Hand-over note after the visit.

The customer hires out mobile robots to robotics laboratories, and its own technicians maintain them on site. It needs a round, wheeled research robot with a five-axis arm and a stereo camera head, with two PC-class computers inside. Twenty a year.

**Place.** Dry laboratories and corridors, doorways 800 mm wide and 2,000 mm high, ramps of 1 in 20. At most 600 mm across with the arm parked, and 155 kg, the limit of their van's lift.

**Driving.** 1 m/s. Arm and cameras must face the way it drives, and it must face about within 2 s. Between fixes its position is counted from the wheels, so no wheel may be dragged sideways. The top carries 730 N of instruments.

**Power.** 24 V, five hours at 240 W on average, from the sealed 12 V 30 Ah blocks that they stock: 165 x 125 x 171 mm, length and width up to 2 mm over, M5 terminals, 10 kg each. One technician changes them with hand tools, lifting no more than 12 kg.

**Arm.** 1 kg anywhere in its reach. It picks objects up to 55 mm wide off a 900 mm bench, 200 mm in from the edge.

**Cameras.** At least 1.5 m above the floor. They keep their aim when the power is cut.

**Safety.** It feels a wall, a table leg or a person on any side, up to 750 mm high, at a push of 20 N or less. Distance sensors all round, no more than 20 degrees apart. Emergency stop to ISO 13850, within 0.7 m from full speed on the level, fully laden.

**Cost.** Parts and work under €30,000 each. We are a sheet-metal and machining shop with two fitters, and there is no money for moulds or casting patterns.

The designer's answer:

**What the brief asks in newtons**

I budget 137.5 kg. With 730 N on top, 212 kg roll.
- Ramp: 212 x 9.81 / 20 = 104 N, plus 2% rolling drag (42 N), gives 146 N.
- Energy: 240 W x 5 h = 1,200 Wh. Four blocks store 1,440 Wh, of which I count 1,200 before the low-voltage guard opens. Two blocks are too few, and six bring 157.5 kg, over the limit.
- Arm straight out with 1 kg, with upper arm, forearm and hand estimated at 1.5, 1.2 and 0.9 kg: 9.81 x (0.59 + 0.46 + 0.40 + 0.17) = 16 N m at the shoulder.

**Wheels that turn without being dragged**

| Layout | What it brings | Verdict |
|---|---|---|
| Two driven wheels and castors | Two motors, but castors swing round at each reversal and push the base aside | Spoils the counted position |
| Four steered wheels, two motors each | Eight gear motors and amplifier axes; software must keep the wheels parallel | Too dear |
| Four steered wheels coupled by belts | Four motors; the wheels are parallel by construction | Chosen |

Two motors drive all wheels through a 15 mm belt, upright shafts and 2:1 bevel gears. Two more steer them through a 25 mm belt. The 110 mm wheel stands 55 x 15/30 = 27.5 mm beside its steering axis. With the upright shaft held, the bevels then roll the wheel exactly round that axis.

The upper body stands on a crossed roller ring, and its pulley has 48 teeth like the wheels'. So arm and cameras face the way it drives, while the base keeps its heading.

**Heavy things below, computers above**

The batteries form a cross between the wheels, their middles 115 mm above the floor. In the upper body they would raise the centre of mass, and the motors' 28 A would have to cross the slip ring, whose ways carry 10 A each. Below, the upper body's 10 A crosses instead, on three ways a pole.

About 1,250 N of upper body and load stands on the 8 mm floor plate. Even without its hoop stiffness, 1,250 x 181 mm over the flange's 239 mm circumference bends it with 89 MPa. With the load 100 mm off centre, 73,000 N mm / (π x 38 mm) = 611 N mm per mm of edge adds 57 MPa. 6061-T6 yields near 275.

**An arm with its motors in the body**

With the elbow motor at the elbow and both wrist motors at the wrist, the shoulder carries some 7 N m more. The belts and pulleys saved give back about 2, so it needs 21 N m, and its drive gives 19. So these motors stay in the arm's body beside the shoulder's, and the waist's hangs under the deck. Two belts work the elbow, and two trains of three work a bevel differential: together they pitch the hand, against each other they roll it.

The links are 224 mm each, between 5 mm side plates. A 25 mm square bar ties the upper arm's plates and shares the shoulder's torque between them.

**Torque, axis by axis**

| Axis | Needs | Rated | In the load path |
|---|---|---|---|
| Wheels, together | 146 N x 0.055 m = 8 N m | 11.5 N m | hardened bevels |
| Steering | 2.9 kg m² to 160°/s in 0.5 s: 16 N m, before tyre friction | 35 N m | clamp hubs, 100 N m each |
| Waist | 0.8 kg m² to 40°/s in 0.2 s: 3 N m | 14 N m | crossed roller ring, 29.5 kN static |
| Shoulder | 16 N m at most; elbow and wrist drives bear part of it | 19 N m | dowel and pilot into the plate |
| Elbow | 7.5 N m | 18 N m | two belts, 314 of 660 N each, 628 at peak |
| Wrist pitch | 2 N m | 7 N m | differential |
| Wrist roll | 1 kg, 50 mm off axis: 0.5 N m | 7 N m | same |
| Pan, tilt | 0.4 and 1 N m | 3.5 N m | worms between two bearings |
| Vergence | under 0.05 N m | 0.5 N m | motor's own bearings |

At the gripper, 250 N on the nut gives each finger 125 x 18/42 = 54 N. At a friction of 0.5, 1 kg needs 10 N.

Pan and tilt use one-start worms on 50-tooth wheels. Their lead angle of 3.8 degrees should hold the aim without current. The vergence axes have only their gearboxes' friction.

**A shell that feels**

Each skirt panel and door hangs on four rubber mounts of 4 N/mm in shear. A switch closes after 0.7 mm: 4 x 4 x 0.7 = 11 N, plus 1 N for each of four switches, makes 15 N. The black rims stand 3.5 mm further in, so a wall meets the skins first. Four sonars a door, on six doors, stand 15 degrees apart.

**Made without moulds**

| Pieces | Material | Process and what it asks |
|---|---|---|
| Frame plates, deck, arm plates | aluminium 6061-T6 | laser-cut; bearing seats milled afterwards |
| Panels, doors, console wall | aluminium 5052-H32, 2 mm | laser-cut, rolled, powder coated; one radius each |
| Frame posts, pillars | 6061-T6 bar | sawn, tapped in a jig; no milled faces |
| Gear cases, head housings | 6061-T6 | milled from a block |
| Shafts, steering tubes | steel C45; arm cross shafts 42CrMo4; head and wrist roll shafts stainless steel 303 | turned |
| Own gears | C45; large arm gears 7075-T6 | hobbed |
| Rims, sensor carriers, battery guides, ducts | PA12 | nylon powder printing; pockets and bosses cost no tool |
| Portal shelf | stainless steel 304 | laser-cut and bent |

Bought: gear motors, belts, pulleys, bevels, worms, bearings, slip ring, cameras, computers and controllers. Stock belt lengths fit because every belt has a sliding roller.

**Cables and the stop circuit**

Supply, data and stop loop rise through a hollow mast into the slip ring. The arm's cable lies in a coil of two and a half turns below the waist and winds as the waist turns. Slack loops serve the head.

Each stop button opens two channels of a safety relay. That drops both contactors and closes spring brakes on wheels, shoulder and elbow. Only the blue button resets it.

**Building and servicing it**

1. Fit the wheel modules, motors and tray to the chassis plate.
2. Lay both base belts slack and lower the top plate on two locating posts. The idlers' 20 mm slots let the central gear pass the belt.
3. Draw the belts taut and align the wheels at their clamp hubs.
4. Close the skirt, then add upper body, deck and head, and hang the doors.

The arm is stacked from its left plate to its right, because endless belts must go on before a link closes.

To change a battery, take off one panel (eight screws, and its leads) and one bar (two screws), undo both terminals with a shortened hex key (17 mm are free above their screws), lift the block out of its 2 mm seat and pull it out by its loop. Seats of 127 x 167.5 mm take the oversize blocks, the widest without play.

**Check against the brief**

| Target | Verdict |
|---|---|
| 600 mm across; doorway | Met with the head level: 537 mm over screw heads, 567 with the camera bar turned fore and aft; 1,900 mm high. Missed with the head leaning 53° to the rear: the rod makes it 620 mm, so the controller must end that lean at 45° |
| 155 kg | Met on budget: 137.5 kg, which leaves 17.5 kg for the parts still to be added; to be weighed |
| 1 m/s; ramp | Met: 560 rpm gives 1.01 m/s; 209 N against 146 |
| Face about in 2 s | Met: 1.6 s with ramps |
| No dragged wheel; faces its way | Met by geometry |
| 730 N on top | Missed: the floor plate bears it at rest, with 146 MPa with the load 100 mm off centre and 203 at 200 mm, but the deck has no holes for instruments and little free room. A shelf with fixing holes, on posts from the deck, must be added; clear of the arm, it holds the load more than 100 mm behind centre, and its place and height against tipping, and the floor plate's stress in an emergency stop, are to be worked out |
| Five hours at 240 W, 24 V | Just reached by calculation, with no reserve; to be tested |
| Battery change | Missed at the lift: a block weighs 10 kg, but raised level against its foam pad's 60 N it takes 158 N, over the 118 N of 12 kg, so the pad must be softer; the terminals need a shortened key, and a block 2 mm over is to be tried |
| Two computers | Met |
| 1 kg in all the reach | Met: 16 of 19 N m, on estimated masses |
| Bench, 200 mm in | Met: 243 mm past the skirt |
| 55 mm objects | Met: opens 65 mm |
| Cameras at 1.5 m | Met: 1,691 mm level, 1,617 at the lens's front at full tilt |
| Aim without power | To be tested under vibration, vergence above all |
| Touch at 20 N, to 750 mm | 15 N calculated, doors reach 856 mm; to be tested |
| Sensors 20° apart | Met: 15° |
| Stop in 0.7 m | 15 N m of brake gives 273 N, so 0.39 m plus the brakes' delay; to be tested |
| ISO 13850 | Circuit laid out for it; the buttons, red heads in chrome bodies on a black deck, need a yellow background; assessment to be done |
| €30,000 | Not costed; served by four base motors, stock drive parts and no moulds. Prices, and the two fitters' hours for twenty a year, must be added up before release |

These are the weak spots, and all of them stay open:
- The stance is narrow. The wheels' offset leaves 104.5 mm to one side, so 94 N pushed sideways at 1.5 m lifts two wheels of the unladen robot. Eight aluminium skids under the frame posts catch it. They stand 10 mm off the floor, of which the foot of a ramp takes under 5, and touch after 5 degrees, 224 mm from the middle. With its centre of mass taken as 0.45 m up, the unladen robot then withstands 1,349 N x (224 - 38) mm / 1,500 mm = 167 N, if the push grows slowly. One that comes at full force and stays tips it from about 116 N: over the 0.084 rad to the skids it gives 116 N x 1.5 m x 0.084 = 14.6 J, lifting the robot takes 9.7 J, and the 4.9 J left are all that it can still take up on the skids. The laden push is to be worked out with the instruments' height, and ramps and both pushes are to be tried.
- Down the ramp, laden, brakes of 0.3 N m would need about 1.4 m without rolling drag, so the drive motors have brakes of 0.45 N m: 273 N less 104 stops it in 0.63 m plus their delay. The harder stop is to be tried for tipping, laden and unladen, and in reverse, with the instruments leading.
- The wheels have no springs, so an uneven floor can lift one. The customer must be asked how uneven its floors are; if one does lift, the wheel modules need springs.
- Shoulder, elbow and wrist pitch have no hard stops, and the controller must keep the arm off the portal; stop pins like the waist's must be added. The wrist has no brake and may sag after a stop, so its motors need brakes.
- A bench edge above the doors isn't felt, nor a thin edge at the rim between skirt and doors. A hand on a bench can be caught above the doors, so top rim, console and base rim each need a touch strip, and the robot must creep near benches to stop within the strip's give. That speed, and the push that the strip needs, are to be measured.

The model that follows still lacks the instrument shelf, touch strips, arm stops, wrist brakes, softer battery pads and yellow button backgrounds, and its release waits for them all.

design.py (build123d, millimetres) builds the pieces and their assembly, and ends with product, the parts list, where each made piece names the folder of its shop programs. Its other words: bodies: what moves as one, the first standing still; joins: how the copies of a body hold; joints: a tree, each at 0 in the pose drawn; stops: copies that meet at the end of a range; loops: pins that close a linkage; couples: gears, screws, belts and cables; rolls: how it runs on the floor; cables: drawn only; order: each copy with the way it comes from, and how far; show: about six seconds of the product at work; along: threaded on before the wire is fixed; carries: the load of its use; yearly: how many are made in a year; spec: the ratings, loads, sizes and flows of such a product; drives: what moves each axis; tools: tool points with their payload. Part 1 of 8:

FILE: design.py
"""Synchro-drive research robot with a five-axis arm and a stereo head."""

import math
from collections import defaultdict, namedtuple
from functools import cache

from build123d import *


# ---------------------------------------------------------------- general
BREAK = 0.5  # lead-in chamfer of turned edges
PILOT_PLAY = 0.04  # off a spigot, or a sleeve that is bonded into a hub
JOURNAL_PLAY = 0.02  # off a ground journal that slides into a bearing
RUN_PLAY = 0.05  # off a journal in a plain bore
GLUE_PLAY = 0.1  # round a glued seat
PRESS, HUB_PRESS = 0.03, 0.06  # on a pressed shaft; under a hub that the press drives
FLAT, SHALLOW_FLAT, FLAT_L = 1, 0.5, 6  # under set screws; a shaft at its nominal size is h6, in a bore of H7
CLEAR = {2.5: 2.9, 3: 3.4, 4: 4.5, 5: 5.5, 6: 6.6, 8: 9}  # ISO 273 medium
CAP_HEAD = {3: (5.5, 2.5), 4: (7, 3), 5: (8.5, 4), 6: (10, 5), 8: (13, 6)}  # ISO 4762: diameter, key
WASHER = {6: (6.4, 12, 1.6), 8: (8.4, 16, 1.6)}  # ISO 7089
BUTTON_HEAD = {3: (5.7, 1.65, 2), 4: (7.6, 2.2, 2.5), 6: (10.5, 3.3, 4), 8: (14, 4.4, 5)}  # ISO 7380: diameter, height, key
SUNK_HEAD = 2.24  # ISO 10642: head over thread
TAPPING_D, TAPPING_L, TAPPING_PILOT = 2.2, 6.5, 1.7
BEARINGS = {  # bore, outside, width, inner ring
    "6001": (12, 28, 8, 17.1), "6901": (12, 24, 6, 15.8), "6902": (15, 28, 7, 19.2), "6800": (10, 19, 5, 12.9), "688": (8, 16, 5, 10.6), "625": (5, 16, 5, 8.5)}
SEAT_PRESS, JOURNAL_PRESS = 0.01, 0.01  # on the outer and inner rings of bearings
SEAT = {size: round(sizes[1] - SEAT_PRESS, 2) for size, sizes in BEARINGS.items()}
KEY_W, KEY_L, KEY_SUNK, KEY_PROUD = 4, 12, 2.5, 1.8  # DIN 6885 on 12 mm shafts
SMALL_KEY_W, SMALL_KEY_SUNK, SMALL_KEY_PROUD, KEY_HEADROOM = 3, 1.8, 1.4, 0.3  # DIN 6885; one size up on 8 mm shafts, as gearheads have it
ARM_KEY_W, GEAR_KEY_L, ARM_KEY_SUNK, ARM_KEY_PROUD = 5, 20, 3, 2.3  # DIN 6885 on 15 mm shafts
DOWEL_D, DOWEL_L, DOWEL_HOLE = 4, 14, 3.98  # ISO 2338 m6, pressed into the hole of an undersize reamer
STOP_GROOVE_W, STOP_GROOVE_DEEP = 4.5, 4  # a dowel runs in it, and its ends are the stops
Belt = namedtuple("Belt", "name pitch land back")  # land inside and back outside the pitch line
HTD, AT5, AT10 = Belt("HTD 5M", 5, 0.57, 1.17), Belt("AT5", 5, 0.61, 0.9), Belt("AT10", 10, 0.91, 1.1)
SKIN = 2  # panels, doors and console wall
CLIP_D, CLIP_W, CLIP_T, CLIP_BEND, CLIP_HOLE, CLIP_X, CLIP_END = 12, 10, 1.2, 1, 4.4, 14, 19  # nylon P-clip; its screw and its end from the cable's axis
CLIP_LEGS, CLIP_Z = 2 * CLIP_T + 0.2, CLIP_D / 2 + CLIP_T
STRAP_W, STRAP_T, STRAP_HEAD, BUNDLE_D = 3.6, 1.2, (4.6, 6.4, 6.2), 9.5  # cable tie, and the hand's four leads together

# ---------------------------------------------------------------- skirt
BASE_R, GROUND_CLEAR, SKIRT_TOP = 266.5, 25.4, 274
BASE_TURN = -7  # the base keeps its heading while the enclosure turns
PANELS, PANEL_GAP = 8, 1  # gap in degrees
BASE_RIM_R, BASE_RIM_TOP = 250, 297
RIM_SET_BACK = 3.5  # further than a panel or door floats, so that a wall meets the bumper first
BASE_IR_Z, BASE_IR_AT = 93, (-12, 3, 18)
FLOOR_IR_Z, FLOOR_IR_AT, FLOOR_IR_WINDOW = 86, -4.5, (18, 20)
IR_WINDOW, IR_BODY, FLOOR_IR_BODY, IR_DEEP = (16, 8), (20, 11), (22, 24), 6
CARRIER_SCREW_Z = 134
PANEL_MOUNT_AT, BLOCK_Z = 17, (38, 240)
BLOCK_H, BLOCK_R, BLOCK_HALF = 20, 240, 7
PANEL_FLOAT, NOSE_HALF, NOSE_GAP = 2.5, 3.6, 10  # a panel lands on the noses of its blocks before a switch bottoms
SKIN_SCREW_UP = (5, 15)  # above the underside of a block or rail; a switch stands behind the one that is further from its mount
# Each skin hangs on four upright rubber mounts, which a push shears with 4 N/mm each: 15 N in its middle close a switch, and less at a corner
BUFFER_D, BUFFER_L, BUFFER_IN, BUFFER_HOLE_L, SWITCH_D, SWITCH_PITCH, SWITCH_L = 10, 10, 17, 8.5, 6, 0.75, 14
SKIN_LUG, SKIN_LUG_T, SKIN_LUG_W, SKIN_LUG_SET, BLOCK_IN = (25, 35), 4, 10, 0.05, 10  # the flat lug meets the curved skin with its edges; blocks and rails stand so far inside it
SWITCH_GAP = 0.4  # a panel's travel before it touches the plunger; set by the switch's thread
WINDOW, WINDOW_Z = (72, 30), 189
BREAKER_PANEL, CHARGE_PANEL = 7, 5
BRACKET_W, BRACKET_T, BRACKET_BEND, BRACKET_R, BRACKET_IN, BRACKET_LOW = 84, 3, 4, 254, 231, 172
BRACKET_PITCH, BRACKET_SCREW_R, CONTROL_D, CONTROL_H = 22, 237, 12, 7
SENSOR_BOARD, SENSOR_BOARD_HOLES, PCB, PCB_CORNER = (96, 56), (88, 48), 1.6, 2
SENSOR_PLUG_X, SENSOR_PLUG_Y, BUS_PLUG_X, SWITCH_PLUG_Y, PLUG_H = (-31, -11, 11, 31), 22, 42, 13, 7
SIDE_PLUG_H = 3  # a panel board faces a battery, so its leads leave along it, this far above it
PANEL_BOARD_Z, PANEL_BOARD_R = 139, 254

# ---------------------------------------------------------------- base frame
TRAY_R, TRAY_T, TRAY_SEAT, WHEEL_ROOM, TRAY_WINDOW, KEY_WINDOW = 253, 6, 2, 66.5, 100, (36, 160)
TRAY_TOP = GROUND_CLEAR + TRAY_T
PLATE_T, CHASSIS_R, CHASSIS_Z, TOP_R, TOP_Z = 8, 250, 212, 249, 286
CHASSIS_TOP, TOP_TOP = CHASSIS_Z + PLATE_T, TOP_Z + PLATE_T
POST_W, POST_D, POST_FACE, POST_SCREW_R = 20, 25, 246, 229
SKID_D, SKID_GAP, SKID_SINK = 24, 10, (11, 7)  # its gap to the floor, of which the foot of a ramp takes 5 mm; the seat of its screw's head
BATTERY, BATTERY_IN, BATTERY_SEAT_R = (125, 165, 171), 75, 6.5  # 12 V 30 Ah block
BATTERY_SEAT = (BATTERY[0] + 2, BATTERY[1] + 2.5)  # takes a block that is 2 mm over; its rim holds the foot all round
GUIDE_H, GUIDE_END, GUIDE_LIP, GUIDE_PLAY, GUIDE_LEAD, GUIDE_SCREW_AT = 24, 146, 54, 0.6, (3, 8), 132  # a guide takes the upper inner corners of two batteries; its play is round the motor
GUIDE_NOTCH, GUIDE_NOTCH_R = (12, 7), 122  # the battery leads cross the base in these
BATTERY_Z = TRAY_TOP - TRAY_SEAT
BATTERY_PAD, BATTERY_PAD_R, PAD_RAMP = (20, 60, 15), 190, (20, 7)  # squeezed by a quarter, with some 60 N
PULL_LOOP, PULL_LOOP_Z, WEBBING = (90, 20, 12), 24, 1.5  # length, width, and how far it stands off
TERMINAL_X, TERMINAL_Y, TERMINAL_D, TERMINAL_H, TERMINAL_POCKET = 49, 148, 12, 2, (27, 34, 14)  # sunk into the outboard corners of the lid
LUG_T, LUG_L, LUG_BARREL, BOOT_D, BOOT_H = 1, 22, 6.5, 17, 8.5
STRING_FUSE, STRING_FUSE_Z, STRING_FUSE_POSTS = (30, 16, 10), 140, (0, 4)  # outside two posts, right behind the skirt
LOCATOR_D, LOCATOR_PIN, LOCATOR_R, LOCATOR_AT, LOCATOR_SLOT = 20, 12, 212, 29, 4  # the second post stands in a slot that points at the first
BAR_Z, BAR_H, BAR_T, BAR_BEND, BAR_GAP = 190, 20, 3, 4, 4
BAR_PAD = (80, 18, 6)  # squeezed by a third; it holds a block of 164 to 167 mm against its guides
CABLE_WAYS = ((-64, 0), (64, 0), (-168, -78), (-178, 78))
AMPLIFIER, AMPLIFIER_X, EAR, EAR_T, FIN_H = (96, 54, 28), 128, 12, 3, 4
BASE_BOARD, BASE_BOARD_HOLES, BASE_BOARD_AT, STANDOFF_L = (120, 62), (112, 54), (4, -133), 8
BASE_PLUG_X, BASE_PLUG_Y, INNER_PLUG_X, INNER_PLUG_Y = 54, (14, -1.5, -16), (-42, 9, 31, 42), 25  # plugs along both ends and the inner edge
POWER_X = -198  # guard, contactor and fuses stand in a row behind the left panel
BATTERY_GUARD, BATTERY_GUARD_Y, CONTACTOR, CONTACTOR_Y, FUSE_BLOCK, FUSE_BLOCK_Y = (60, 40, 30), -40, (44, 34, 38), 2, (44, 34, 26), 42
BASE_CONVERTER, BASE_CONVERTER_AT = (60, 24, 20), (0, 148)
DUCT, DUCT_WALL, DUCT_AT = (22, 28, 7), 2.5, (-80, 92)  # its passage; leads cross under the steering belt only in these
LOW_CLIPS, HIGH_CLIP = ((-30, 120, -90), (50, 120, -90), (-122, 72, 90), (-122, -72, -90)), (88, 84)  # x, y and heading; a high clip stands on a post at each side
INDEX_AT, INDEX_D, INDEX_L = (-110, 0), 8, 27

# ---------------------------------------------------------------- wheel modules
MODULE_XY = 132
WHEEL_D, WHEEL_W, TYRE_BORE, DISH_D = 110, 22, 90, 80
PINION_TEETH, CROWN_TEETH, BEVEL_MODULE, BEVEL_FACE = 15, 30, 1.5, 7
AXLE_Z = WHEEL_D / 2
WHEEL_OFFSET = AXLE_Z * PINION_TEETH / CROWN_TEETH  # the wheel rolls round the steering axis without scrubbing
AXLE_D, AXLE_THREAD_L, PINION_BORE = 12, 12, 8
CASE_BACK, CASE_FRONT, CASE_W, CASE_LOW, CASE_TOP = -30, 15.5, 58, 26, 116
CASE_BOSS_D, CASE_BOSS_X, CROWN_ROOM, CROWN_ROOM_X, LIP_D = 38, 28, 50, -2, 23
COVER_T, COVER_SPIGOT_L, COVER_SCREWS = 5, 6, 47
INNER_BEARING_X, OUTER_BEARING_X, CROWN_X = -32, 18, -8
WEB_X, HUB_X, HUB_D, WHEEL_WASHER = 30, 44, 26, (4.3, 16, 1.5)
CROWN_KEY_X, WHEEL_KEY_X = -16, 36.5
TUBE_D, TUBE_BORE, TUBE_SPIGOT, TUBE_LOW, TUBE_FLANGE_D, TUBE_FLANGE_T, TUBE_END_D = 30, 16, 27, 89, 58, 6, 28
TUBE_SCREW_R, TUBE_SCREW_AT = 23.5, (70, 150, 210, 290)
TAPER, TAPER_Z = (30, 55, 17, 13), 128  # 32006: bore, outside, width, cup width
CARTRIDGE_D, CARTRIDGE_FLANGE_D, CARTRIDGE_PILOT, CARTRIDGE_SCREW_R = 66, 92, 62, 39
LOCK_NUT_D, LOCK_NUT_H, LOCK_PITCH = 45, 7, 1.5  # KM6
STEER_BELT_Z, STEER_BELT_W, STEER_TEETH = 248.5, 25, 48
DRIVE_BELT_Z, DRIVE_BELT_W, DRIVE_TEETH, MOTOR_TEETH = 275, 15, 32, 20
PULLEY_RIM, PULLEY_HUB_L = 2.5, 8  # play and flange each side of a belt; hub length
TUBE_TOP = STEER_BELT_Z + STEER_BELT_W / 2 + PULLEY_RIM
DRIVE_SHAFT_LOW, DRIVE_SHAFT_TOP = 70, 293

# ---------------------------------------------------------------- base drives
TURRET_TEETH, STEER_PINION_TEETH, STEER_MODULE = 44, 21, 2
MOTOR_R = STEER_MODULE * (TURRET_TEETH + STEER_PINION_TEETH) / 2
MOTOR_AT, STEER_GEAR_Z, STEER_GEAR_W = (45, -45, 135, -135), 221, 12  # two motors drive, two steer
SERVO_D, SERVO_BOSS, SERVO_PCD, SERVO_SHAFT, SERVO_SHAFT_L = 56, 32, 45, 12, 31
JACK_SEAT = BEARINGS["6800"][1]  # H7: a drive motor's upper bearing floats in the top plate, which gives under the enclosure
STEER_LENGTHS, DRIVE_LENGTHS = (48, 98, 22), (36, 98, 42)  # gearhead, motor, and encoder without and with a brake
IDLER_Y, IDLER_D, IDLER_BORE, IDLER_THREAD_L = 70, 36, 20, 17
BASE_BELT_L, STEER_IDLER_X, DRIVE_IDLER_X = 1690, 6.3, -8.8  # where the belts are taut
IDLER_SLOT = (-16, 4)  # from there: 58 mm of slack, in which the turret gear passes the steering belt, and 15 mm of take-up
SLIDER, SLIDER_W, SLIDER_T, SLIDER_THREAD_L = (-10, 48), 16, 12, 25  # from its stud; a screw through the anchor draws it
ANCHOR, ANCHOR_X, ANCHOR_SCREW_Y = (12, 32), 60, 10
CLAMP_D, CLAMP_L, CLAMP_SLIT, CLAMP_SCREW_AT = 56, 12, 1.5, (20.5, 8)  # the slit hub of a steering pulley holds 100 N m with its M6 screw
RING = (55, 120, 15, 85)  # crossed roller ring: bore, outside, width, rollers' circle
RING_INNER_R, RING_OUTER_R, RING_SCREWS, RING_SINK, RING_SEAT, RING_CLEAR_D, RING_FLANGE_D = 32.5, 52.5, 8, 5.4, 1.5, 94, 76
MAIN_RING_Z = TOP_TOP - RING_SEAT
TURRET_BORE, TURRET_KEY, TURRET_KEY_SUNK, TURRET_KEY_PROUD = 42, (8, 7, 40), 4, 3.3
MAST_D, MAST_BORE, MAST_TOP, MAST_FLANGE_D, MAST_FLANGE_T, MAST_SCREW_R = 38.1, 28, 430, 66, 6, 26  # for a 1.5 inch slip ring
SLIP_RING_D, SLIP_RING_L, SLIP_RING_UP, SLIP_COLLAR_D = 99, 76, 20, 64
SLIP_PIN_R, SLIP_PIN_D, SLIP_PIN_L, SLIP_PIN_HOLE, SLIP_PIN_PLAY = 57, 6, 36, 5.98, 0.3  # the case floats on this pin, which only turns it

# ---------------------------------------------------------------- enclosure
BODY_R, DOOR_LOW, DOOR_TOP, DOORS, DOOR_GAP = 254, 304, 856, 6, 1.2
SENSOR_AT = (-22.5, -7.5, 7.5, 22.5)
SONAR_Z, SONAR_HOLE, SONAR_FACE, SONAR_FLANGE, SONAR_SCREW_UP = 744, 40, 38.5, 43, 30
DOOR_IR_Z, DOOR_IR_SCREW_Z = 469, 510
DOOR_BOARD_Z, DOOR_BOARD_R = 508, 240
TOP_RIM_R, TOP_RIM_TOP, TOP_RIM_SCREW_R, TOP_RIM_SCREW_AT = 236, 877, 221, 20
FINGER_NOTCH = (22, 14)  # in the rim over each seam, wide and deep: a finger hooks behind the door there
FLOOR_Z, FRAME_R, ROOF_Z = 314, 230, 838
FLOOR_TOP, ROOF_TOP = FLOOR_Z + PLATE_T, ROOF_Z + PLATE_T
PIVOT_R, PIVOT_AT, PIVOT_D, PIVOT_L, LUG_R, WASHER_T = 243, 27.3, 6, 25, 7, 1.6
RAIL_IN, RAIL_Z = 228, (FLOOR_TOP + WASHER_T, ROOF_Z - WASHER_T - BLOCK_H)
PILLAR_W, PILLAR_D, PILLAR_FACE, PILLAR_SCREW_X, PILLAR_SCREW_IN, MAGNET_X, MAGNET = 30, 15, 227, 8, 9.5, 8.5, (8, 3)
STOP_HALF, STOP_T, DOOR_SWING = 10, 8, 100
CAGE_X, CAGE_W, CAGE_D, CAGE_TOP, CAGE_T, CAGE_BEND = 66, 200, 104, 680, 2, 2.5
MAINBOARD, MAINBOARD_HOLES, MAINBOARD_Z = (180, 240), (160, 220), 545
DISK, DISK_HOLES, DISK_Z = (101.6, 146, 26), (95.25, 44.45), 560  # SFF-8301 3.5 inch
DISK_THREAD, DISK_PITCH, DISK_STUD_L, DISK_SCREW_L, DISK_CLEAR = 3.5, 0.794, 3.5, 6.35, 3.9  # 6-32 UNC, as SFF-8301 has it
SUPPLY, SUPPLY_X = (150, 80, 78), 126
RACK, RACK_T, RACK_SCREWS, RACK_HOLE = (340, 230), 6, (300, 170), 70
ARM_CONTROL, ARM_CONTROL_AT = (180, 62, 52), (0, -80)
HEAD_CONTROL, HEAD_CONTROL_AT = (150, 56, 36), (0, 80)
CONVERTER, CONVERTER_AT, MODEM, MODEM_AT = (70, 70, 30), (110, 5), (70, 70, 24), (-110, 5)
ARM_CONTACTOR_AT, HUB, HUB_AT = (124, 60), (50, 34, 40), (-126, 60)
SAFETY_RELAY, SAFETY_RELAY_Y = (99, 22.5, 114), 104

# ---------------------------------------------------------------- console
CONSOLE_R, CONSOLE_TOP, DECK_TOP = 210, 932, 935
DECK_Z, DECK_R = DECK_TOP - PLATE_T, CONSOLE_R - SKIN - 0.3
CONSOLE_POST, CONSOLE_SCREW_Z, CONSOLE_SCREW_AT, CONSOLE_SEAM, ROOF_HOLE = 16, 905, (120, 180, 240), 30, 260  # the weld lies so far round from the back
CONSOLE_POST_R = CONSOLE_R - SKIN - 0.2 - CONSOLE_POST / 2
STOP_BUTTON_AT, STOP_BUTTON_HOLE = (182, 58), 22.3  # IEC 60947-5-1
USER_BUTTON_AT, USER_BUTTON_THREAD = ((138, -110), (168, -70)), 16
ANTENNA_AT, ANTENNA_L, ANTENNA_THREAD = (-185, 22), 204, 10
REST_AT, REST = (81, -176), (18, 20, 32)
DECK_PLUG_AT, DECK_PLUG_THREAD, DECK_HOLE_AT = (-150, 100), 16, (-42, 150)
GLAND_THREAD, GLAND_THREAD_L, GLAND_FLATS, GLAND_H, GLAND_NUT_H = 32, 15, 36, 26, 5
GROMMET_HOLE, GROMMET_BORE, GROMMET_LIP, PANEL_PLAY = 28, 22, 2, 0.3  # the play is round a barrel that a nut holds

# ---------------------------------------------------------------- arm
WAIST_Y = -50
FOOT_D, FOOT_TOP, FOOT_SPIGOT_D, FOOT_SPIGOT_L, FOOT_SCREW_R = 140, 948.5, 118, 3, 65
WAIST_RING_Z, WAIST_BORE, WAIST_PILOT, WAIST_PILOT_L, WAIST_SCREW_R = FOOT_TOP - RING_SEAT, 34, 54, 3, 22
WAIST_PLATE, WAIST_PLATE_Y, WAIST_TONGUE_Y, WAIST_SLOT_AT, WAIST_SLOT = (108, 48), 54, 30, (44, 84), 2  # it slides to take the play out of the mesh
WAIST_PIN_D, WAIST_PIN_L, WAIST_PIN_HOLE, WAIST_PIN_R = 6, 16, 5.98, 40  # it meets the plate's tongue at both ends of the range
TRUNK_COIL_AT, TRUNK_COIL_R, TRUNK_COIL_Z, TRUNK_COIL_PITCH, TRUNK_COIL_TURNS = (-12, -63), 40, 775, 21, 2.5  # the arm's cable winds and unwinds here as the waist turns
WAIST_RELIEF = 13  # in the deck, over the motor's shaft and its bearing's inner ring
ARM_FLOOR_Z, ARM_FLOOR_FRONT, ARM_FLOOR_BACK, ARM_FLOOR_SCREWS = 970, -85, 65, (-70, -10, 50)
ARM_FLOOR_TOP = ARM_FLOOR_Z + PLATE_T
SHOULDER_Y, SHOULDER_Z, LINK_L, LINK_R, LINK_T = -16, 1111, 224, 29, 5
UPPER_ANGLE, FORE_ANGLE = 124, -33.5  # from level, forward
WAIST_RANGE, SHOULDER_RANGE, ELBOW_RANGE, PITCH_RANGE = 157, (-35, 130), (-159, 130), (-130, 130)  # the shoulder's from level, the next two from straight
SIDE_X, UPPER_X, FORE_X = 107, 78, 67  # inner faces of the plates
CAP_D, CAP_T, CAP_PILOT, CAP_SCREW_R, CAP_SINK, CAP_LIP_D = 54, 10, 32, 21, 4.2, 25
ARM_SHAFT_D, ARM_SPACER_D, ARM_SLEEVE_D, SLEEVE_PLAY, CLIP_GROOVE = 15, 20, 20, 0.06, (14.3, 1.1)  # DIN 471 15 x 1
WRIST_PIN_D, SPACER_D, SLEEVE_D = 12, 17, 16
ARM_GEAR_TEETH, ARM_PINION_TEETH, ARM_MODULE, ARM_GEAR_X, ARM_GEAR_W = 80, 20, 1.25, 95, 10
GEAR_HOLE_D, GEAR_HOLE_R, GEAR_HOLES = 15, 36.5, 8
ARM_MOTOR_R = ARM_MODULE * (ARM_GEAR_TEETH + ARM_PINION_TEETH) / 2
SHOULDER_MOTOR_ANGLE, ELBOW_MOTOR_ANGLE = 241, 197
ARM_MOTOR_D, ARM_MOTOR_LENGTHS, ARM_MOTOR_BOSS, ARM_MOTOR_PCD, ARM_MOTOR_SHAFT, ARM_MOTOR_SHAFT_L = 44, (39, 56, 20), 25, 35, 8, 24
PINION_NOSE = 7  # of a shaft that reaches through its pinion into a bearing; the motor is ordered with this end ground to 8 f6, so that it slides in
MOTOR_PLATE_X, MOTOR_PLATE_T, MOTOR_POSTS, MOTOR_POST_L = 81, 6, ((8, -27), (30, 0), (8, 27)), 20
WRIST_MOTOR_Y, WRIST_MOTOR_Z, WRIST_MOTOR_X, WRIST_PLATE_W, WRIST_PLATE_SCREWS = -50, 1010, 28, 46, 32
WRIST_SHAFT_L = 22  # a belt passes between the two shafts' ends
WRIST_COVER, WRIST_COVER_SCREW_Z = (2 * WRIST_MOTOR_X, 33, 1.5), (992, 1005)  # in front of the two motors' pulleys
WRIST_MOTOR_PLAY = 0.5  # round it, in the side plate
ARM_BELT_W, ARM_PULLEY_W, ELBOW_PULLEY_SCREW_R = 10, 13, 19
WRIST_MOTOR_TEETH, WRIST_INPUT_TEETH, WRIST_TEETH, ELBOW_TEETH = 20, 30, 30, 18  # at peak torque their belts' teeth bear 293 of 335 N, 293 of 420 N and 628 of 660 N
BELT_X = (13, 33.5, 46.5, 60.5)  # motor, upper arm and forearm belts of the wrist; elbow belt. The first passes between the two motors' pulleys
ARM_BELT_L = (340, 600, 600, 630)  # stock lengths of AT5 and AT10, 1.3 to 2 mm longer than their straight paths
# Each belt has a roller inside its loop, on a stud that slides in a slot: the belt goes on slack, and the slot has 1.3 mm of belt or more left when it is taut
SMALL_ROLLER_D, SMALL_ROLLER_W, ROLLER_FLANGE, LARGE_ROLLER_D, ROLLER_BORE, STUD_D, STUD_THREAD_L = 26, 12, (2, 1), 50, 10, 14, 13
ROLLER_AT = ((74, 12.4), (143, 12.7), (112, 13.3), (109, 17.7))  # for the same four belts: along from the shoulder or elbow, and aside
ROLLER_SLACK, ROLLER_END = 4, (16, 22, 22, 22)  # how far aside their slots begin and end
UPPER_TIE, UPPER_TIE_W, UPPER_TIE_SCREWS = (69, -6), 25, 15  # it takes half the shoulder's torque to the right plate, and twists 0.03 degrees at the rated load
FORE_TIE, FORE_TIE_W, FORE_CLIP_X = (74, -13), 10, -18  # the hand camera swings past beside the leads
SHOULDER_STRAP_X, WRIST_STRAP_Z = 22, 92  # where the hand's leads are tied to the elbow motor and the gripper motor
CONNECTOR, CONNECTOR_AT, CONNECTOR_HOLE = (32, 30, 36), (14, 1050), 18
MITRE_TEETH, MITRE_FACE, MITRE_TOE, MITRE_BACK, MITRE_HUB, MITRE_SCREW_Z = 36, 9, 21, 39.5, 26, 35
WRIST_BLOCK, WRIST_BLOCK_LOW, WRIST_BLOCK_SCREWS, WRIST_PIN_IN, WRIST_PIN_L = (38, 34, 48), 18, (29, 25), 7, 80
ROLL_D, ROLL_GROOVE, ROLL_BORE, ROLL_END = 10, 9.6, 5.5, 58
THRUST, THIN_NUT = (5, 10, 4), (5, 8, 2.5)  # bore, outside, height; on the gripper's screw
PALM_NECK, PALM_TOP, PALM_T, PALM_WINDOW = (52, 26, 22), 40, 8, 32
KNUCKLE_W, KNUCKLE_X, KNUCKLE_R = 84, (28, 48), 6
FINGER_LINK_L, FINGER_LEAN, LEVER_L, FINGER_LINK_T, FINGER_PLAY, FINGER_L = 42, 22, 18, 3, 0.2, 26
NUT, GRIP_RANGE = (30, 8, 12), [-0.8, 13]
WRIST_PIN_HOLE = 11.97  # by an undersize reamer, for pressed dowels of m6
GRIP_MOTOR_D, GRIP_MOTOR_L, GRIP_MOTOR_PCD, LEAD_D, LEAD_PITCH, LEAD_END = 25, 72, 17, 5, 0.8, 103
HAND_BRACKET_T, HAND_BRACKET_BEND, HAND_BRACKET_REACH, HAND_BRACKET_L, HAND_CAMERA_TILT, HAND_CAMERA_SEAT = 3, 4, 72, 92, 55, 76
# Each axis of the arm has a Hall sensor that faces its magnet in the parked pose
ARM_SENSOR_L, ARM_SENSOR_HEAD, GEAR_HOME_ANGLE, PITCH_HOME_R, FLAG_T, ROLL_SENSOR_AT, ROLL_MAGNET_AT = 5, (8, 6), 67.5, 33, 12, (12, -13.5), (11, 11)

# ---------------------------------------------------------------- portal and head
PORTAL_X, PORTAL_Y, PORTAL_D, SHELF_TOP = 102, (95, 165), 12, 1489
SHELF_W, SHELF_FRONT, SHELF_BACK, SHELF_T, SHELF_BEND, SHELF_DROP, SHELF_LIP, SHELF_CURL, SHELF_HEM = 218, 60, 185, 2, 2.5, 62, 56, 4.5, 8
SHELF_CLIP_AT = (-9, 1444)  # inside the rear lip, for the compass's lead
PAN_Y, PAN_LEFT, PAN_RIGHT, HEAD_HALF, PAN_COVER_T, PAN_TOP, PAN_WHEEL_Z = 100, -25, 49, 26, 5, 1540, 1516
PAN_SCREWS = ((-19.5, -20.5), (-19.5, 20.5), (43, -12), (43, 12))
PAN_FACE_W, PAN_FACE_T, PAN_FACE_X, PAN_FACE_Z = 70, 1.5, (-11, 7, 25, 43), (1502, 1533)  # a row of four screws, and two above
TILT_Z, TILT_LOW, TILT_HALF, TILT_COVER_T, TILT_COVER_SCREWS = 1589, 1541, 24.5, 6, (19, -32)
WORM_TEETH, WORM_MODULE, WORM_PD, WORM_L, WORM_WHEEL_W, WORM_WHEEL_HUB, WORM_WHEEL_BORE = 50, 0.8, 12, 14, 7, 8.5, 12
PAN_RANGE, TILT_RANGE, VERGE_RANGE = 168, 53, 48  # to the stops; the controller ends 3 degrees short of them
PAN_STOP_R, TILT_STOP_R, VERGE_STOP_R, STOP_PIN_IN = 20, 17, 15, 3.5
WORM_HUB_L, WORM_SPACER, WORM_SHIM = 7.5, (5.1, 8, 4), (13, 15.8, 0.5)  # a bearing at each end of the worm takes its thrust
WORM_CENTRES = (WORM_TEETH * WORM_MODULE + WORM_PD) / 2
WHEEL_ROOM_D, WORM_LIP_D, STEPPER_ROOM_D, HEAD_SPIGOT_L, HEAD_SHAFT_D, HEAD_LIP_D = 43, 13, 22.5, 3, 10, 16
STEPPER, STEPPER_L, STEPPER_HOLES, STEPPER_BOSS, STEPPER_SHAFT, STEPPER_SHAFT_L = 42, 34, 31, (22, 2), 5, 42  # NEMA 17
CHEEK_X, CHEEK_T, CHEEK_R, CHEEK_HALF, CHEEK_H, CHEEK_SCREW_Y, TILT_PLATE = 26, 10, 12, 16, 27, 10, (72, 40, 12)
CAMERA_BAR, BAR_GRID, BAR_HOLE_D, EYE_X, EYE_Z = (392, 60, 10), 16, 8, 160, 1691
CAMERA_BAR_Z = TILT_Z + CHEEK_H + TILT_PLATE[2]
CAMERA_BAR_TOP = CAMERA_BAR_Z + CAMERA_BAR[2]
VERGE_W, VERGE_L, VERGE_CAP_L, VERGE_SCREWS, VERGE_BOSS, VERGE_SHAFT = 64, 30, 18, 40, 22, 6
CAMERA_D, CAMERA_FRONT, CAMERA_BACK, TRIPOD_D, TRIPOD_PITCH, TRIPOD_L = 46, 42, 55, 6.35, 1.27, 5.5  # ISO 1222, 1/4-20
CAMERA_POST_D, POST_FLANGE_D, LOCK_WHEEL_H = 24, 38, 4
ROD_D, ROD_RED_TOP, ROD_TOP, ROD_UPPER_D, ROD_SOCKET, ROD_THREAD_L, ROD_SCREW_Z = 12, 1747, 1900, 11, 52, 14, 1700
COMPASS, COMPASS_AT = (20, 30, 56), (-17, 12)
SENSOR_D, SENSOR_PITCH, PAN_SENSOR_Z, PAN_SENSOR_L, TILT_SENSOR_L = 5, 0.5, 1507, 6, 16
HOME_MAGNET, HOME_R, TILT_HOME_ANGLE = (4, 2), 17, 240  # on the worm wheels


# ================================================================ features that many pieces share
UP = (Align.CENTER, Align.CENTER, Align.MIN)
DOWN = (Align.CENTER, Align.CENTER, Align.MAX)
FLIP = Rot(180, 0, 0)
Turned = namedtuple("Turned", "start outside bore", defaults=((),))  # steps as (diameter, z at which the step ends)


def sin(angle):
    return math.sin(math.radians(angle))


def cos(angle):
    return math.cos(math.radians(angle))


def polar(radius, angle):
    return radius * cos(angle), radius * sin(angle)


def circle_of(radius, count, z=0, start=0):
    return [Pos(*polar(radius, start + 360 * k / count), z) for k in range(count)]


def corners_of(size, z=0):
    return [Pos(i * size[0] / 2, j * size[1] / 2, z) for i in (-1, 1) for j in (-1, 1)]


def facing(angle, radius, z):
    """A place on a cylinder, so many degrees from the front, with its z outward and its y up."""
    return Rot(0, 0, angle) * Pos(0, -radius, z) * Rot(90, 0, 0)


def sideways(x, y, z, side=1):
    """A place whose z points along x, to that side; its x points along y."""
    return Location(Plane((x, y, z), x_dir=(0, 1, 0), z_dir=(side, 0, 0)))


def drill(places, diameter, depth):
    with Locations(*places):
        Cylinder(diameter / 2, depth, align=DOWN, mode=Mode.SUBTRACT)


def countersink(places, thread, depth):
    drill(places, CLEAR[thread], depth)
    with Locations(*places):
        Cone(thread / 2, SUNK_HEAD * thread / 2, (SUNK_HEAD - 1) * thread / 2, align=DOWN, mode=Mode.SUBTRACT)


def lead_in(places, diameter):
    with Locations(*places):
        Cone(diameter / 2, diameter / 2 + BREAK, BREAK, align=DOWN, mode=Mode.SUBTRACT)


def half_outline(shape):
    """The (radius, z) corners of a turned shape, up the outside and down the bore, with its outer corners chamfered."""
    def stairs(steps):
        starts = [shape.start, *(z for _, z in steps)]
        return [(d / 2, z) for (d, end), start in zip(steps, starts) for z in (start, end)]
    sharp = stairs(shape.outside) + stairs(shape.bore or [(0, shape.outside[-1][1])])[::-1]
    points = []
    for a, b, c in zip(sharp[-1:] + sharp, sharp, sharp[1:] + sharp[:1]):
        size = min(BREAK, 0.3 * math.dist(a, b), 0.3 * math.dist(b, c))
        if b[0] and size >= 0.2 and (b[0] - a[0]) * (c[1] - b[1]) > (b[1] - a[1]) * (c[0] - b[0]):
            points += [tuple(v + size * (w - v) / math.dist(b, q) for v, w in zip(b, q)) for q in (a, c)]
        else:
            points.append(b)
    return points


def profile(points, plane=Plane.XZ):
    with BuildSketch(plane) as sketch:
        Polygon(*points, align=None)
    return sketch.sketch


def turn(shape):
    revolve(profile(half_outline(shape)), Axis.Z)


def sweep_round(points, half):
    """Revolves a (radius, z) section so many degrees to each side of the front."""
    revolve(profile(points, Plane((0, 0, 0), x_dir=(-sin(half), -cos(half), 0), z_dir=(-cos(half), sin(half), 0))), Axis.Z, 2 * half)


def band(inner, outer, low, high, half):
    sweep_round([(inner, low), (outer, low), (outer, high), (inner, high)], half)


def window(places, size, depth, radius=2):
    with BuildSketch(*[Plane(at) for at in places]) as sketch:
        RectangleRounded(*size, radius)
    extrude(sketch.sketch, -depth, mode=Mode.SUBTRACT)


def wraps(circles):
    """For a loop that runs anticlockwise round circles (x, y, radius; negative if it is pressed in from outside): where it meets each, and how far it wraps it."""
    ways = [math.degrees(math.atan2(b[1] - a[1], b[0] - a[0]) + math.asin((a[2] - b[2]) / math.dist(a[:2], b[:2]))) for a, b in zip(circles, circles[1:] + circles[:1])]
    return [(before, (after - before) % 360 - 360 * (r < 0)) for (_, _, r), before, after in zip(circles, ways[-1:] + ways, ways)]


def loop(circles, offset=0):
    arcs = [[(x + (r + offset) * sin(way + wrap * k / 2), y - (r + offset) * cos(way + wrap * k / 2)) for k in range(3)] for (x, y, r), (way, wrap) in zip(circles, wraps(circles))]
    with BuildSketch() as sketch:
        with BuildLine():
            for arc, following in zip(arcs, arcs[1:] + arcs[:1]):
                ThreePointArc(*arc)
                Line(arc[2], following[0])
        make_face()
    return sketch.sketch


def pitch_radius(teeth, form=HTD):
    return teeth * form.pitch / (2 * math.pi)


def stop_arc(radius, middle, turn_to):
    """Between which angles the middle line of a groove runs, for a dowel that may go so far to each side."""
    half = turn_to - math.degrees((STOP_GROOVE_W - DOWEL_D) / 2 / radius)
    return middle - half, middle + half


def stop_groove(at, radius, middle, turn_to, depth=STOP_GROOVE_DEEP):
    start, end = stop_arc(radius, middle, turn_to)
    with BuildSketch(Plane(at)) as groove:
        SlotArc(Edge.make_circle(radius, start_angle=start, end_angle=end), STOP_GROOVE_W)
    extrude(groove.sketch, -depth, mode=Mode.SUBTRACT)


def screw_slots(places, travel, thread, depth):
    """Each lies along the x of its place."""
    with BuildSketch(*[Plane(at) for at in places]) as slots:
        SlotCenterToCenter(travel, CLEAR[thread])
    extrude(slots.sketch, -depth, mode=Mode.SUBTRACT)


def tooth_gaps(module, teeth, z=0, phase=0, backlash=0.1):
    """Between involute teeth of 20 degrees, of which one points along x."""
    pitch = module * teeth / 2
    base, root, tip = pitch * cos(20), pitch - 1.25 * module, pitch + 1.1 * module
    involute = lambda r: math.degrees(math.tan(math.acos(min(base / r, 1))) - math.acos(min(base / r, 1)))
    half = lambda r: 90 / teeth + math.degrees(backlash / 2 / pitch) - involute(pitch) + involute(r)
    low = max(base, root + 0.35 * module)
    flank = [polar(root, half(low) - math.degrees(0.2 * module / root)), *(polar(r, half(r)) for r in (low, (low + tip) / 2, tip))]
    other = [(x, -y) for x, y in flank]
    with BuildSketch() as gap:
        with BuildLine():
            Polyline(flank[1], flank[0], other[0], other[1])
            ThreePointArc(*flank[1:])
            ThreePointArc(*other[1:])
            Polyline(flank[3], (tip + module, 0), other[3])
        make_face()
    with BuildSketch(Plane.XY.offset(z)) as gaps:
        with PolarLocations(0, teeth, phase + 180 / teeth):
            add(gap.sketch)
    return gaps.sketch


def cut_teeth(module, teeth, low, high):
    extrude(tooth_gaps(module, teeth, low), high - low, (0, 0, 1), mode=Mode.SUBTRACT)


def keyway(bore, low, high, width=KEY_W, proud=KEY_PROUD):
    """In a hub, toward x."""
    with Locations((0, 0, low)):
        Box(bore / 2 + proud, width, high - low, align=(Align.MIN, Align.CENTER, Align.MIN), mode=Mode.SUBTRACT)


def keyseat(diameter, middles, width=KEY_W, length=KEY_L, sunk=KEY_SUNK):
    """In a shaft, toward x."""
    with BuildSketch(Plane.YZ.offset(diameter / 2 - sunk)) as slots:
        with Locations(*[(0, z) for z in middles]):
            SlotOverall(length, width, rotation=90)
    extrude(slots.sketch, sunk, mode=Mode.SUBTRACT)


def radial(radius, z, angle=0):
    """A place on a shaft or hub whose z points outward."""
    return Rot(0, 0, angle) * Pos(radius, 0, z) * Rot(0, 90, 0)


def flats(places):
    """Seats for set screws, each given as the radius that is left, its z and its angle."""
    with Locations(*[radial(*place) for place in places]):
        Box(FLAT_L, 2 * FLAT_L, 2 * FLAT, align=UP, mode=Mode.SUBTRACT)


def strip(points, thickness, radius, plane):
    """The section of a bent strip: points follow its outer face, which lies on the right; it bends to the left."""
    ways = [Vector(*b) - Vector(*a) for a, b in zip(points, points[1:])]
    lefts = [Vector(-w.Y, w.X).normalized() for w in ways]
    inner = [Vector(*p) + (a + b) * (thickness / (1 + a.dot(b))) for p, a, b in zip(points, lefts[:1] + lefts, lefts + lefts[-1:])]
    with BuildSketch(plane) as sketch:
        with BuildLine():
            FilletPolyline(*points, radius=radius + thickness)
            FilletPolyline(*inner, radius=radius)
            Line(points[0], inner[0])
            Line(points[-1], inner[-1])
        make_face()
    return sketch.sketch


def socket(key, top, depth):
    with BuildSketch(Plane.XY.offset(top)) as sketch:
        RegularPolygon(key / 2, 6, major_radius=False)
    extrude(sketch.sketch, -depth, mode=Mode.SUBTRACT)


# ================================================================ standard parts
@cache
def make_cap_screw(d, length):
    head, key = CAP_HEAD[d]
    with BuildPart() as screw:
        Cylinder(head / 2, d, align=UP)
        Cylinder(d / 2, length, align=DOWN)
        socket(key, d, 0.55 * d)
    return screw.part


@cache
def make_button_screw(d, length):
    head, high, key = BUTTON_HEAD[d]
    with BuildPart() as screw:
        revolve(profile([(0, -length), (d / 2, -length), (d / 2, 0), (head / 2, 0), (0.46 * head, 0.4 * high), (0.62 * key, high), (0, high)]), Axis.Z)
        socket(key, high, 0.6 * high)
    return screw.part


@cache
def make_sunk_screw(d, length):
    with BuildPart() as screw:
        Cone(d / 2, SUNK_HEAD * d / 2, (SUNK_HEAD - 1) * d / 2, align=DOWN)
        Cylinder(d / 2, length, align=DOWN)
        socket(BUTTON_HEAD.get(d, (0, 0, 3))[2], 0, 0.45 * d)
    return screw.part


@cache
def make_set_screw(d, length):
    with BuildPart() as screw:
        revolve(profile([(0, -length), (0.3 * d, -length), (d / 2, 0.2 * d - length), (d / 2, 0), (0, 0)]), Axis.Z)
        socket(d / 2, 0, 0.39 * length)
    return screw.part


@cache
def make_tapping_screw():
    with BuildPart() as screw:
        revolve(profile([(0, -TAPPING_L), (0.2, -TAPPING_L), (TAPPING_D / 2, 1.8 - TAPPING_L), (TAPPING_D / 2, 0), (2.1, 0), (2.1, 1), (1.4, 1.8), (0, 1.8)]), Axis.Z)
    return screw.part


@cache
def make_ring(bore, outside, length):
    """A washer, spacer, pin or magnet."""
    with BuildPart() as ring:
        turn(Turned(0, [(outside, length)], [(bore, length)]))
    return ring.part


@cache
def make_washer(bore, outside, thickness):
    with BuildPart() as washer:
        Cylinder(outside / 2, thickness, align=UP)
        Cylinder(bore / 2, thickness, align=UP, mode=Mode.SUBTRACT)
    return washer.part


@cache
def make_nut(d, across, high):
    with BuildPart() as nut:
        with BuildSketch():
            RegularPolygon(across / 2, 6, major_radius=False)
            Circle(d / 2, mode=Mode.SUBTRACT)
        extrude(amount=high)
    return nut.part


@cache
def make_bearing_inner(size):
    bore, _, width, land = BEARINGS[size]
    with BuildPart() as ring:
        revolve(profile([(bore / 2 + 0.3, 0), (land / 2, 0), (land / 2, width), (bore / 2 + 0.3, width), (bore / 2, width - 0.3), (bore / 2, 0.3)]), Axis.Z)
    return ring.part


@cache
def make_bearing_outer(size):
    _, outside, width, land = BEARINGS[size]
    seal, rim = land / 2 + 0.05, outside / 2 - 0.3 * (outside - land) / 2 - 0.4
    side = [(seal, 0.3), (rim, 0.3), (rim, 0), (outside / 2 - 0.3, 0), (outside / 2, 0.3)]
    with BuildPart() as ring:  # with its balls and seals
        revolve(profile(side + [(r, width - z) for r, z in side[::-1]]), Axis.Z)
    return ring.part


@cache
def make_taper_cup():
    _, outside, _, cup = TAPER
    with BuildPart() as ring:
        revolve(profile([(22.1, 0), (outside / 2 - 1, 0), (outside / 2, 1), (outside / 2, cup), (25.8, cup)]), Axis.Z)
    return ring.part


@cache
def make_taper_cone():
    bore, _, width, cup = TAPER
    with BuildPart() as ring:  # with its rollers and cage
        revolve(profile([(bore / 2 + 0.5, 0), (18, 0), (18, 1), (22.33, 1), (25.75, cup), (21, 15), (21, width), (bore / 2 + 1, width), (bore / 2, width - 1), (bore / 2, 0.5)]), Axis.Z)
    return ring.part


@cache
def make_roller_ring_outer():
    _, outside, width, track = RING
    p, h, c = track / 2 + 0.25, 4.2, width / 2
    with BuildPart() as ring:
        revolve(profile([(p, 0), (outside / 2 - 0.7, 0), (outside / 2, 0.7), (outside / 2, width - 0.7), (outside / 2 - 0.7, width), (p, width), (p, c + h), (p + h, c), (p, c - h)]), Axis.Z)
        drill(circle_of(RING_OUTER_R, RING_SCREWS, width, 22.5), CLEAR[5], width)
        drill(circle_of(RING_OUTER_R, RING_SCREWS, width, 22.5), 9.5, RING_SINK)
    return ring.part


@cache
def make_roller_ring_inner():
    bore, _, width, track = RING
    p, h, c = track / 2, 4.2, width / 2
    with BuildPart() as ring:  # with its rollers
        revolve(profile([(bore / 2 + 0.7, 0), (p - 0.25, 0), (p - 0.25, c - h), (p, c - h), (p + h + 0.2, c), (p, c + h), (p - 0.25, c + h), (p - 0.25, width), (bore / 2 + 0.7, width), (bore / 2, width - 0.7), (bore / 2, 0.7)]), Axis.Z)
        drill(circle_of(RING_INNER_R, RING_SCREWS, width, 22.5), 5, width)
    return ring.part


@cache
def make_key(width=KEY_W, high=KEY_W, length=KEY_L, square_ends=False):
    with BuildPart() as key:
        with BuildSketch():
            Rectangle(length, width) if square_ends else SlotOverall(length, width)
        extrude(amount=high)
    return key.part


@cache
def make_circlip(shaft, groove):
    with BuildPart() as clip:
        with BuildSketch():
            with Locations((-0.3, 0)):
                Circle(shaft / 2 + 1.3)
            with Locations(*[polar(shaft / 2 + 1.2, a) for a in (-20, 20)]):
                Circle(1.7)
                Circle(0.8, mode=Mode.SUBTRACT)
            Circle(groove / 2, mode=Mode.SUBTRACT)
            Rectangle(shaft, 1.2, align=(Align.MIN, Align.CENTER), mode=Mode.SUBTRACT)
        extrude(amount=1)
    return clip.part


@cache
def make_standoff(d, length, across, stud):
    with BuildPart() as standoff:
        with BuildSketch():
            RegularPolygon(across / 2, 6, major_radius=False)
        extrude(amount=length)
        Cylinder(d / 2, stud, align=DOWN)
        drill([Pos(0, 0, length)], d, min(length - 2, 2.5 * d))
    return standoff.part


def grooves(teeth, face, form):
    tip, size = pitch_radius(teeth, form) - form.land, form.pitch / 5
    with BuildSketch(Plane.XY.offset(-face / 2)) as section:
        Circle(tip)
        with PolarLocations(tip - 0.6 * size, teeth):
            if form is HTD:
                Circle(1.55, mode=Mode.SUBTRACT)
            else:
                Trapezoid(3.4 * size, 1.6 * size, 68, rotation=90, mode=Mode.SUBTRACT)
    return section.sketch


def pulley_rim(teeth, belt):
    """HTD 5M, flanged; z = 0 is the belt's middle and the hub lies below."""
    extrude(grooves(teeth, belt + 2, HTD), belt + 2)
    with Locations((0, 0, belt / 2 + 1), (0, 0, -belt / 2 - PULLEY_RIM)):
        Cylinder(pitch_radius(teeth) + 2.2, PULLEY_RIM - 1, align=UP)

@cache
def make_pulley(teeth, belt, bore, hub, screw, nose=0, key=0):
    half = belt / 2 + PULLEY_RIM
    with BuildPart() as pulley:
        pulley_rim(teeth, belt)
        with Locations((0, 0, -half)):
            Cylinder(hub / 2, PULLEY_HUB_L, align=DOWN)
        if nose:
            Cylinder(bore / 2 + 2, half + nose, align=UP)
        Cylinder(bore / 2, 4 * half, mode=Mode.SUBTRACT)
        if key:
            keyway(bore, -2 * half, half, key, TURRET_KEY_PROUD)
        drill([radial(hub / 2, -half - PULLEY_HUB_L / 2, 90)], screw, hub / 2)
    return pulley.part


def pulley_screw_hole(teeth):
    """Square to the keyway."""
    return radial(pitch_radius(teeth, AT5), 0, 90)


@cache
def make_arm_pulley(teeth, bore, flanged):
    """Without a hub. Of a belt's two pulleys one at least has no flanges, so that the belt slides on from the side."""
    form, ends = AT10 if teeth == ELBOW_TEETH else AT5, (-ARM_PULLEY_W / 2, ARM_PULLEY_W / 2)
    with BuildPart() as pulley:
        extrude(grooves(teeth, ARM_PULLEY_W, form), ARM_PULLEY_W)
        if flanged:
            with Locations((0, 0, ends[0]), (0, 0, ends[1] - 1)):
                Cylinder(pitch_radius(teeth, form) + 1.6, 1, align=UP)
        Cylinder(bore / 2, ARM_PULLEY_W, mode=Mode.SUBTRACT)
        lead_in([Pos(0, 0, ends[1]), FLIP * Pos(0, 0, ends[1])], bore)
        if form is AT10:
            keyway(bore, *ends, ARM_KEY_W, ARM_KEY_PROUD)
        else:
            drill([pulley_screw_hole(teeth)], 4, pitch_radius(teeth, form))
        if form is AT10 and not flanged:
            drill(circle_of(ELBOW_PULLEY_SCREW_R, 3, ends[1], 180), 4, ARM_PULLEY_W)
            drill([Pos(ELBOW_PULLEY_SCREW_R, 0, ends[1])], DOWEL_D + JOURNAL_PLAY, ARM_PULLEY_W)
        if teeth == WRIST_MOTOR_TEETH:
            keyway(bore, *ends, SMALL_KEY_W, SMALL_KEY_PROUD)
    return pulley.part


def belt(circles, width, form):
    with BuildPart() as part:  # lies on the pulleys' tips
        extrude(loop(circles, form.back), width / 2, both=True)
        extrude(loop(circles, 0.02 - form.land), width / 2, both=True, mode=Mode.SUBTRACT)
    return part.part


def bevel_teeth(teeth, mate, face, toe, back, hub, phase=0):
    """A straight bevel gear with its apex at the origin and its hub toward z."""
    cone, heel = math.degrees(math.atan2(teeth, mate)), BEVEL_MODULE * math.hypot(teeth, mate) / 2
    tip, root = (cone + math.degrees(math.atan(k * BEVEL_MODULE / heel)) for k in (0.95, -1.2))
    base = math.degrees(math.asin(sin(cone) * cos(20)))
    roll = lambda a: math.degrees(math.acos(cos(a) / cos(base)) / sin(base) - math.acos(min(sin(base) * cos(a) / cos(base) / sin(a), 1))) if a > base else 0
    half = lambda a: (90 - 6) / teeth + roll(cone) - roll(a)  # 6 is the backlash
    flank = [(a, half(a)) for a in (root, (root + 2 * cone) / 3 - 0.6, cone + 0.3, tip)]
    star = [polar(sin(a) / cos(a), phase + 360 * k / teeth + side * h) for k in range(teeth) for side in (-1, 1) for a, h in flank[::-side]]
    on_cone = lambda distance, a: (distance / cos(a - cone) * sin(a), distance / cos(a - cone) * cos(a))
    inner, outer = on_cone(heel - face, root - 1), on_cone(heel, root - 2)
    blank = [(0, toe), (inner[0], toe), *([inner] if abs(inner[1] - toe) > 0.2 else []), on_cone(heel - face, tip + 1), on_cone(heel, tip + 1), outer, (0, outer[1])]
    loft([profile([(x * z, y * z) for x, y in star], Plane.XY.offset(z)) for z in (blank[-4][1] - 0.5, outer[1] + 0.5)], ruled=True)
    revolve(profile(blank), Axis.Z, mode=Mode.INTERSECT)
    with Locations((0, 0, outer[1])):
        Cylinder(hub / 2, back - outer[1], align=UP)


@cache
def make_motor_part(d, top, length):
    """The can or encoder cap of a round motor."""
    with BuildPart() as part:
        turn(Turned(-top - length, [(d, -top)]))
    return part.part


@cache
def make_gearhead(d, length, boss, pcd, screw, shaft):
    with BuildPart() as head:
        turn(Turned(-length, [(d, 0), (boss - PILOT_PLAY, 2)], [(0, -8), (shaft + 0.1, 2)]))
        drill(circle_of(pcd / 2, 4, 0, 45), screw, 3 * screw)
    return head.part


@cache
def make_motor_shaft(d, length, flat=FLAT, key=None, nose=0):
    """key: its width, and the depth of the keyway that it enters. nose: the length of a journal at its end."""
    journal = [(d - JOURNAL_PLAY, length + nose)] if nose else []
    with BuildPart() as shaft:
        turn(Turned(-8, [(d, length), *journal]))
        if key:
            with Locations((0, 0, length / 2 + 3)):
                Box(d / 2 + key[1] - KEY_HEADROOM, key[0], length / 2, align=(Align.MIN, Align.CENTER, Align.CENTER))
        else:
            with Locations((d / 2 - flat, 0, 4)):
                Box(d, d, length, align=(Align.MIN, Align.CENTER, Align.MIN), mode=Mode.SUBTRACT)
    return shaft.part


@cache
def make_unit(size, fins=0):
    """A boxed electronic unit with a screw ear at each end and a row of terminals."""
    length, width, high = size
    with BuildPart() as unit:
        Box(length + 2 * EAR, width, EAR_T, align=UP)
        Box(length, width, high - FIN_H, align=UP)
        with Locations((0, 6 - width / 2, 0)):
            Box(0.8 * length, 10, high, align=UP)
        if fins:
            with Locations((0, 7, 0)), GridLocations(length / fins, 0, fins, 1):
                Box(2, width - 14, high, align=UP)
        drill(ears(size), CLEAR[4], EAR_T)
    return unit.part


def ears(size):
    return [Pos(side * (size[0] + EAR) / 2, 0, EAR_T) for side in (-1, 1)]


@cache
def make_cable_clip():
    """The cable runs along y, and the screw stands toward x."""
    ring, bend, upper = CLIP_Z - CLIP_T / 2, CLIP_BEND + CLIP_T / 2, CLIP_LEGS - CLIP_T / 2
    fall = math.degrees(math.asin((CLIP_Z - upper - bend) / (ring + bend)))
    knee = (ring + bend) * cos(fall)
    with BuildPart() as clip:
        with BuildLine(Plane.XZ) as path:
            Line((CLIP_END, CLIP_T / 2), (0, CLIP_T / 2))
            CenterArc((0, CLIP_Z), ring, -90, -270 - fall)
            CenterArc((knee, upper + bend), bend, 180 - fall, 90 + fall)
            Line((knee, upper), (CLIP_END, upper))
        with BuildSketch(Plane((CLIP_END, 0, CLIP_T / 2), x_dir=(0, 1, 0), z_dir=(-1, 0, 0))):
            Rectangle(CLIP_W, CLIP_T)
        sweep(path=path.line)
        drill([Pos(CLIP_X, 0, CLIP_LEGS)], CLIP_HOLE, CLIP_LEGS)
        fillet(clip.edges().filter_by(Axis.Z).group_by(Axis.X)[-1], 0.4 * CLIP_W)
    return clip.part


def bundle_radius(can):
    return (can + BUNDLE_D) / 2


@cache
def make_cable_tie(can):
    """Round a motor of that diameter along z, and the leads that lie on it toward x."""
    circles = [(0, 0, can / 2), (bundle_radius(can), 0, BUNDLE_D / 2)]
    with BuildPart() as tie:
        extrude(loop(circles, STRAP_T), STRAP_W / 2, both=True)
        with Locations((can / 2 + BUNDLE_D, 0)):
            Box(*STRAP_HEAD, align=(Align.MIN, Align.CENTER, Align.CENTER))
        extrude(loop(circles), STRAP_HEAD[2], both=True, mode=Mode.SUBTRACT)
    return tie.part


@cache
def make_barrel(thread, length, head, high):
    """A sensor, lamp or switch that is screwed in by its barrel."""
    with BuildPart() as part:
        turn(Turned(-length, [(thread, 0), (head, high)]))
    return part.part


@cache
def make_board(size, holes):
    with BuildPart() as board:
        with BuildSketch():
            RectangleRounded(*size, PCB_CORNER)
        extrude(amount=PCB)
        drill(corners_of(holes, PCB), 2.7 if size == SENSOR_BOARD else 3.2, PCB)
    return board.part


# ================================================================ skirt
PANEL_HALF = 180 / PANELS - PANEL_GAP / 2
SEAM = 180 / PANELS
MODULES = [(MODULE_XY * i, MODULE_XY * j) for i, j in ((1, 1), (-1, 1), (-1, -1), (1, -1))]


def panel_points(radius=BASE_R):
    return [facing(side * PANEL_MOUNT_AT, radius, z + up) for z in BLOCK_Z for up in SKIN_SCREW_UP for side in (-1, 1)]


def skirt_features():
    band(BASE_R - SKIN, BASE_R, GROUND_CLEAR, SKIRT_TOP, PANEL_HALF)
    window([facing(a, BASE_R + 1, BASE_IR_Z) for a in BASE_IR_AT], IR_WINDOW, 8)
    window([facing(FLOOR_IR_AT, BASE_R + 1, FLOOR_IR_Z)], FLOOR_IR_WINDOW, 8)
    drill([facing(FLOOR_IR_AT, BASE_R + 1, CARRIER_SCREW_Z)], 2.5, 8)
    drill(panel_points(BASE_R + 1), CLEAR[3], 8)


@cache
def make_base_panel():
    with BuildPart() as panel:
        skirt_features()
    return panel.part


@cache
def make_window_panel():
    with BuildPart() as panel:
        skirt_features()
        window([facing(0, BASE_R + 1, WINDOW_Z)], WINDOW, 10)
    return panel.part


RIM_SCREW = (0, 254, TOP_Z + PLATE_T / 2)


@cache
def make_base_rim():
    edge = BASE_R - RIM_SET_BACK
    with BuildPart() as rim:
        sweep_round([(edge, SKIRT_TOP + 1), (edge, SKIRT_TOP + 5), (BASE_RIM_R + 1, BASE_RIM_TOP), (TOP_R - 7, BASE_RIM_TOP), (TOP_R - 7, TOP_TOP), (TOP_R, TOP_TOP), (TOP_R, TOP_Z - 2), (BASE_R - 9, SKIRT_TOP + 1)], PANEL_HALF + 0.2)
        drill([facing(*RIM_SCREW) * Pos(0, 0, 10)], 6.5, 10)
        drill([facing(*RIM_SCREW)], CLEAR[3], 10)
    return rim.part


BLOCK_FACE, BLOCK_MOUNT_AT = BASE_R - SKIN - BLOCK_IN, (PANEL_MOUNT_AT - SEAM, SEAM - PANEL_MOUNT_AT)
ENDS = (Pos(), Pos(0, 0, BLOCK_H) * Rot(0, 180, 0))  # the mounts stand on a lower block or rail, and hang under an upper one


def mount_seats(angles, skin, end):
    """skin: the radius of its inner face."""
    return [end * Rot(0, 0, a) * Pos(0, BUFFER_IN - skin, BLOCK_H) for a in angles]


def switch_seats(angles, radius, end):
    return [end * facing(a, radius, SKIN_SCREW_UP[0]) for a in angles]
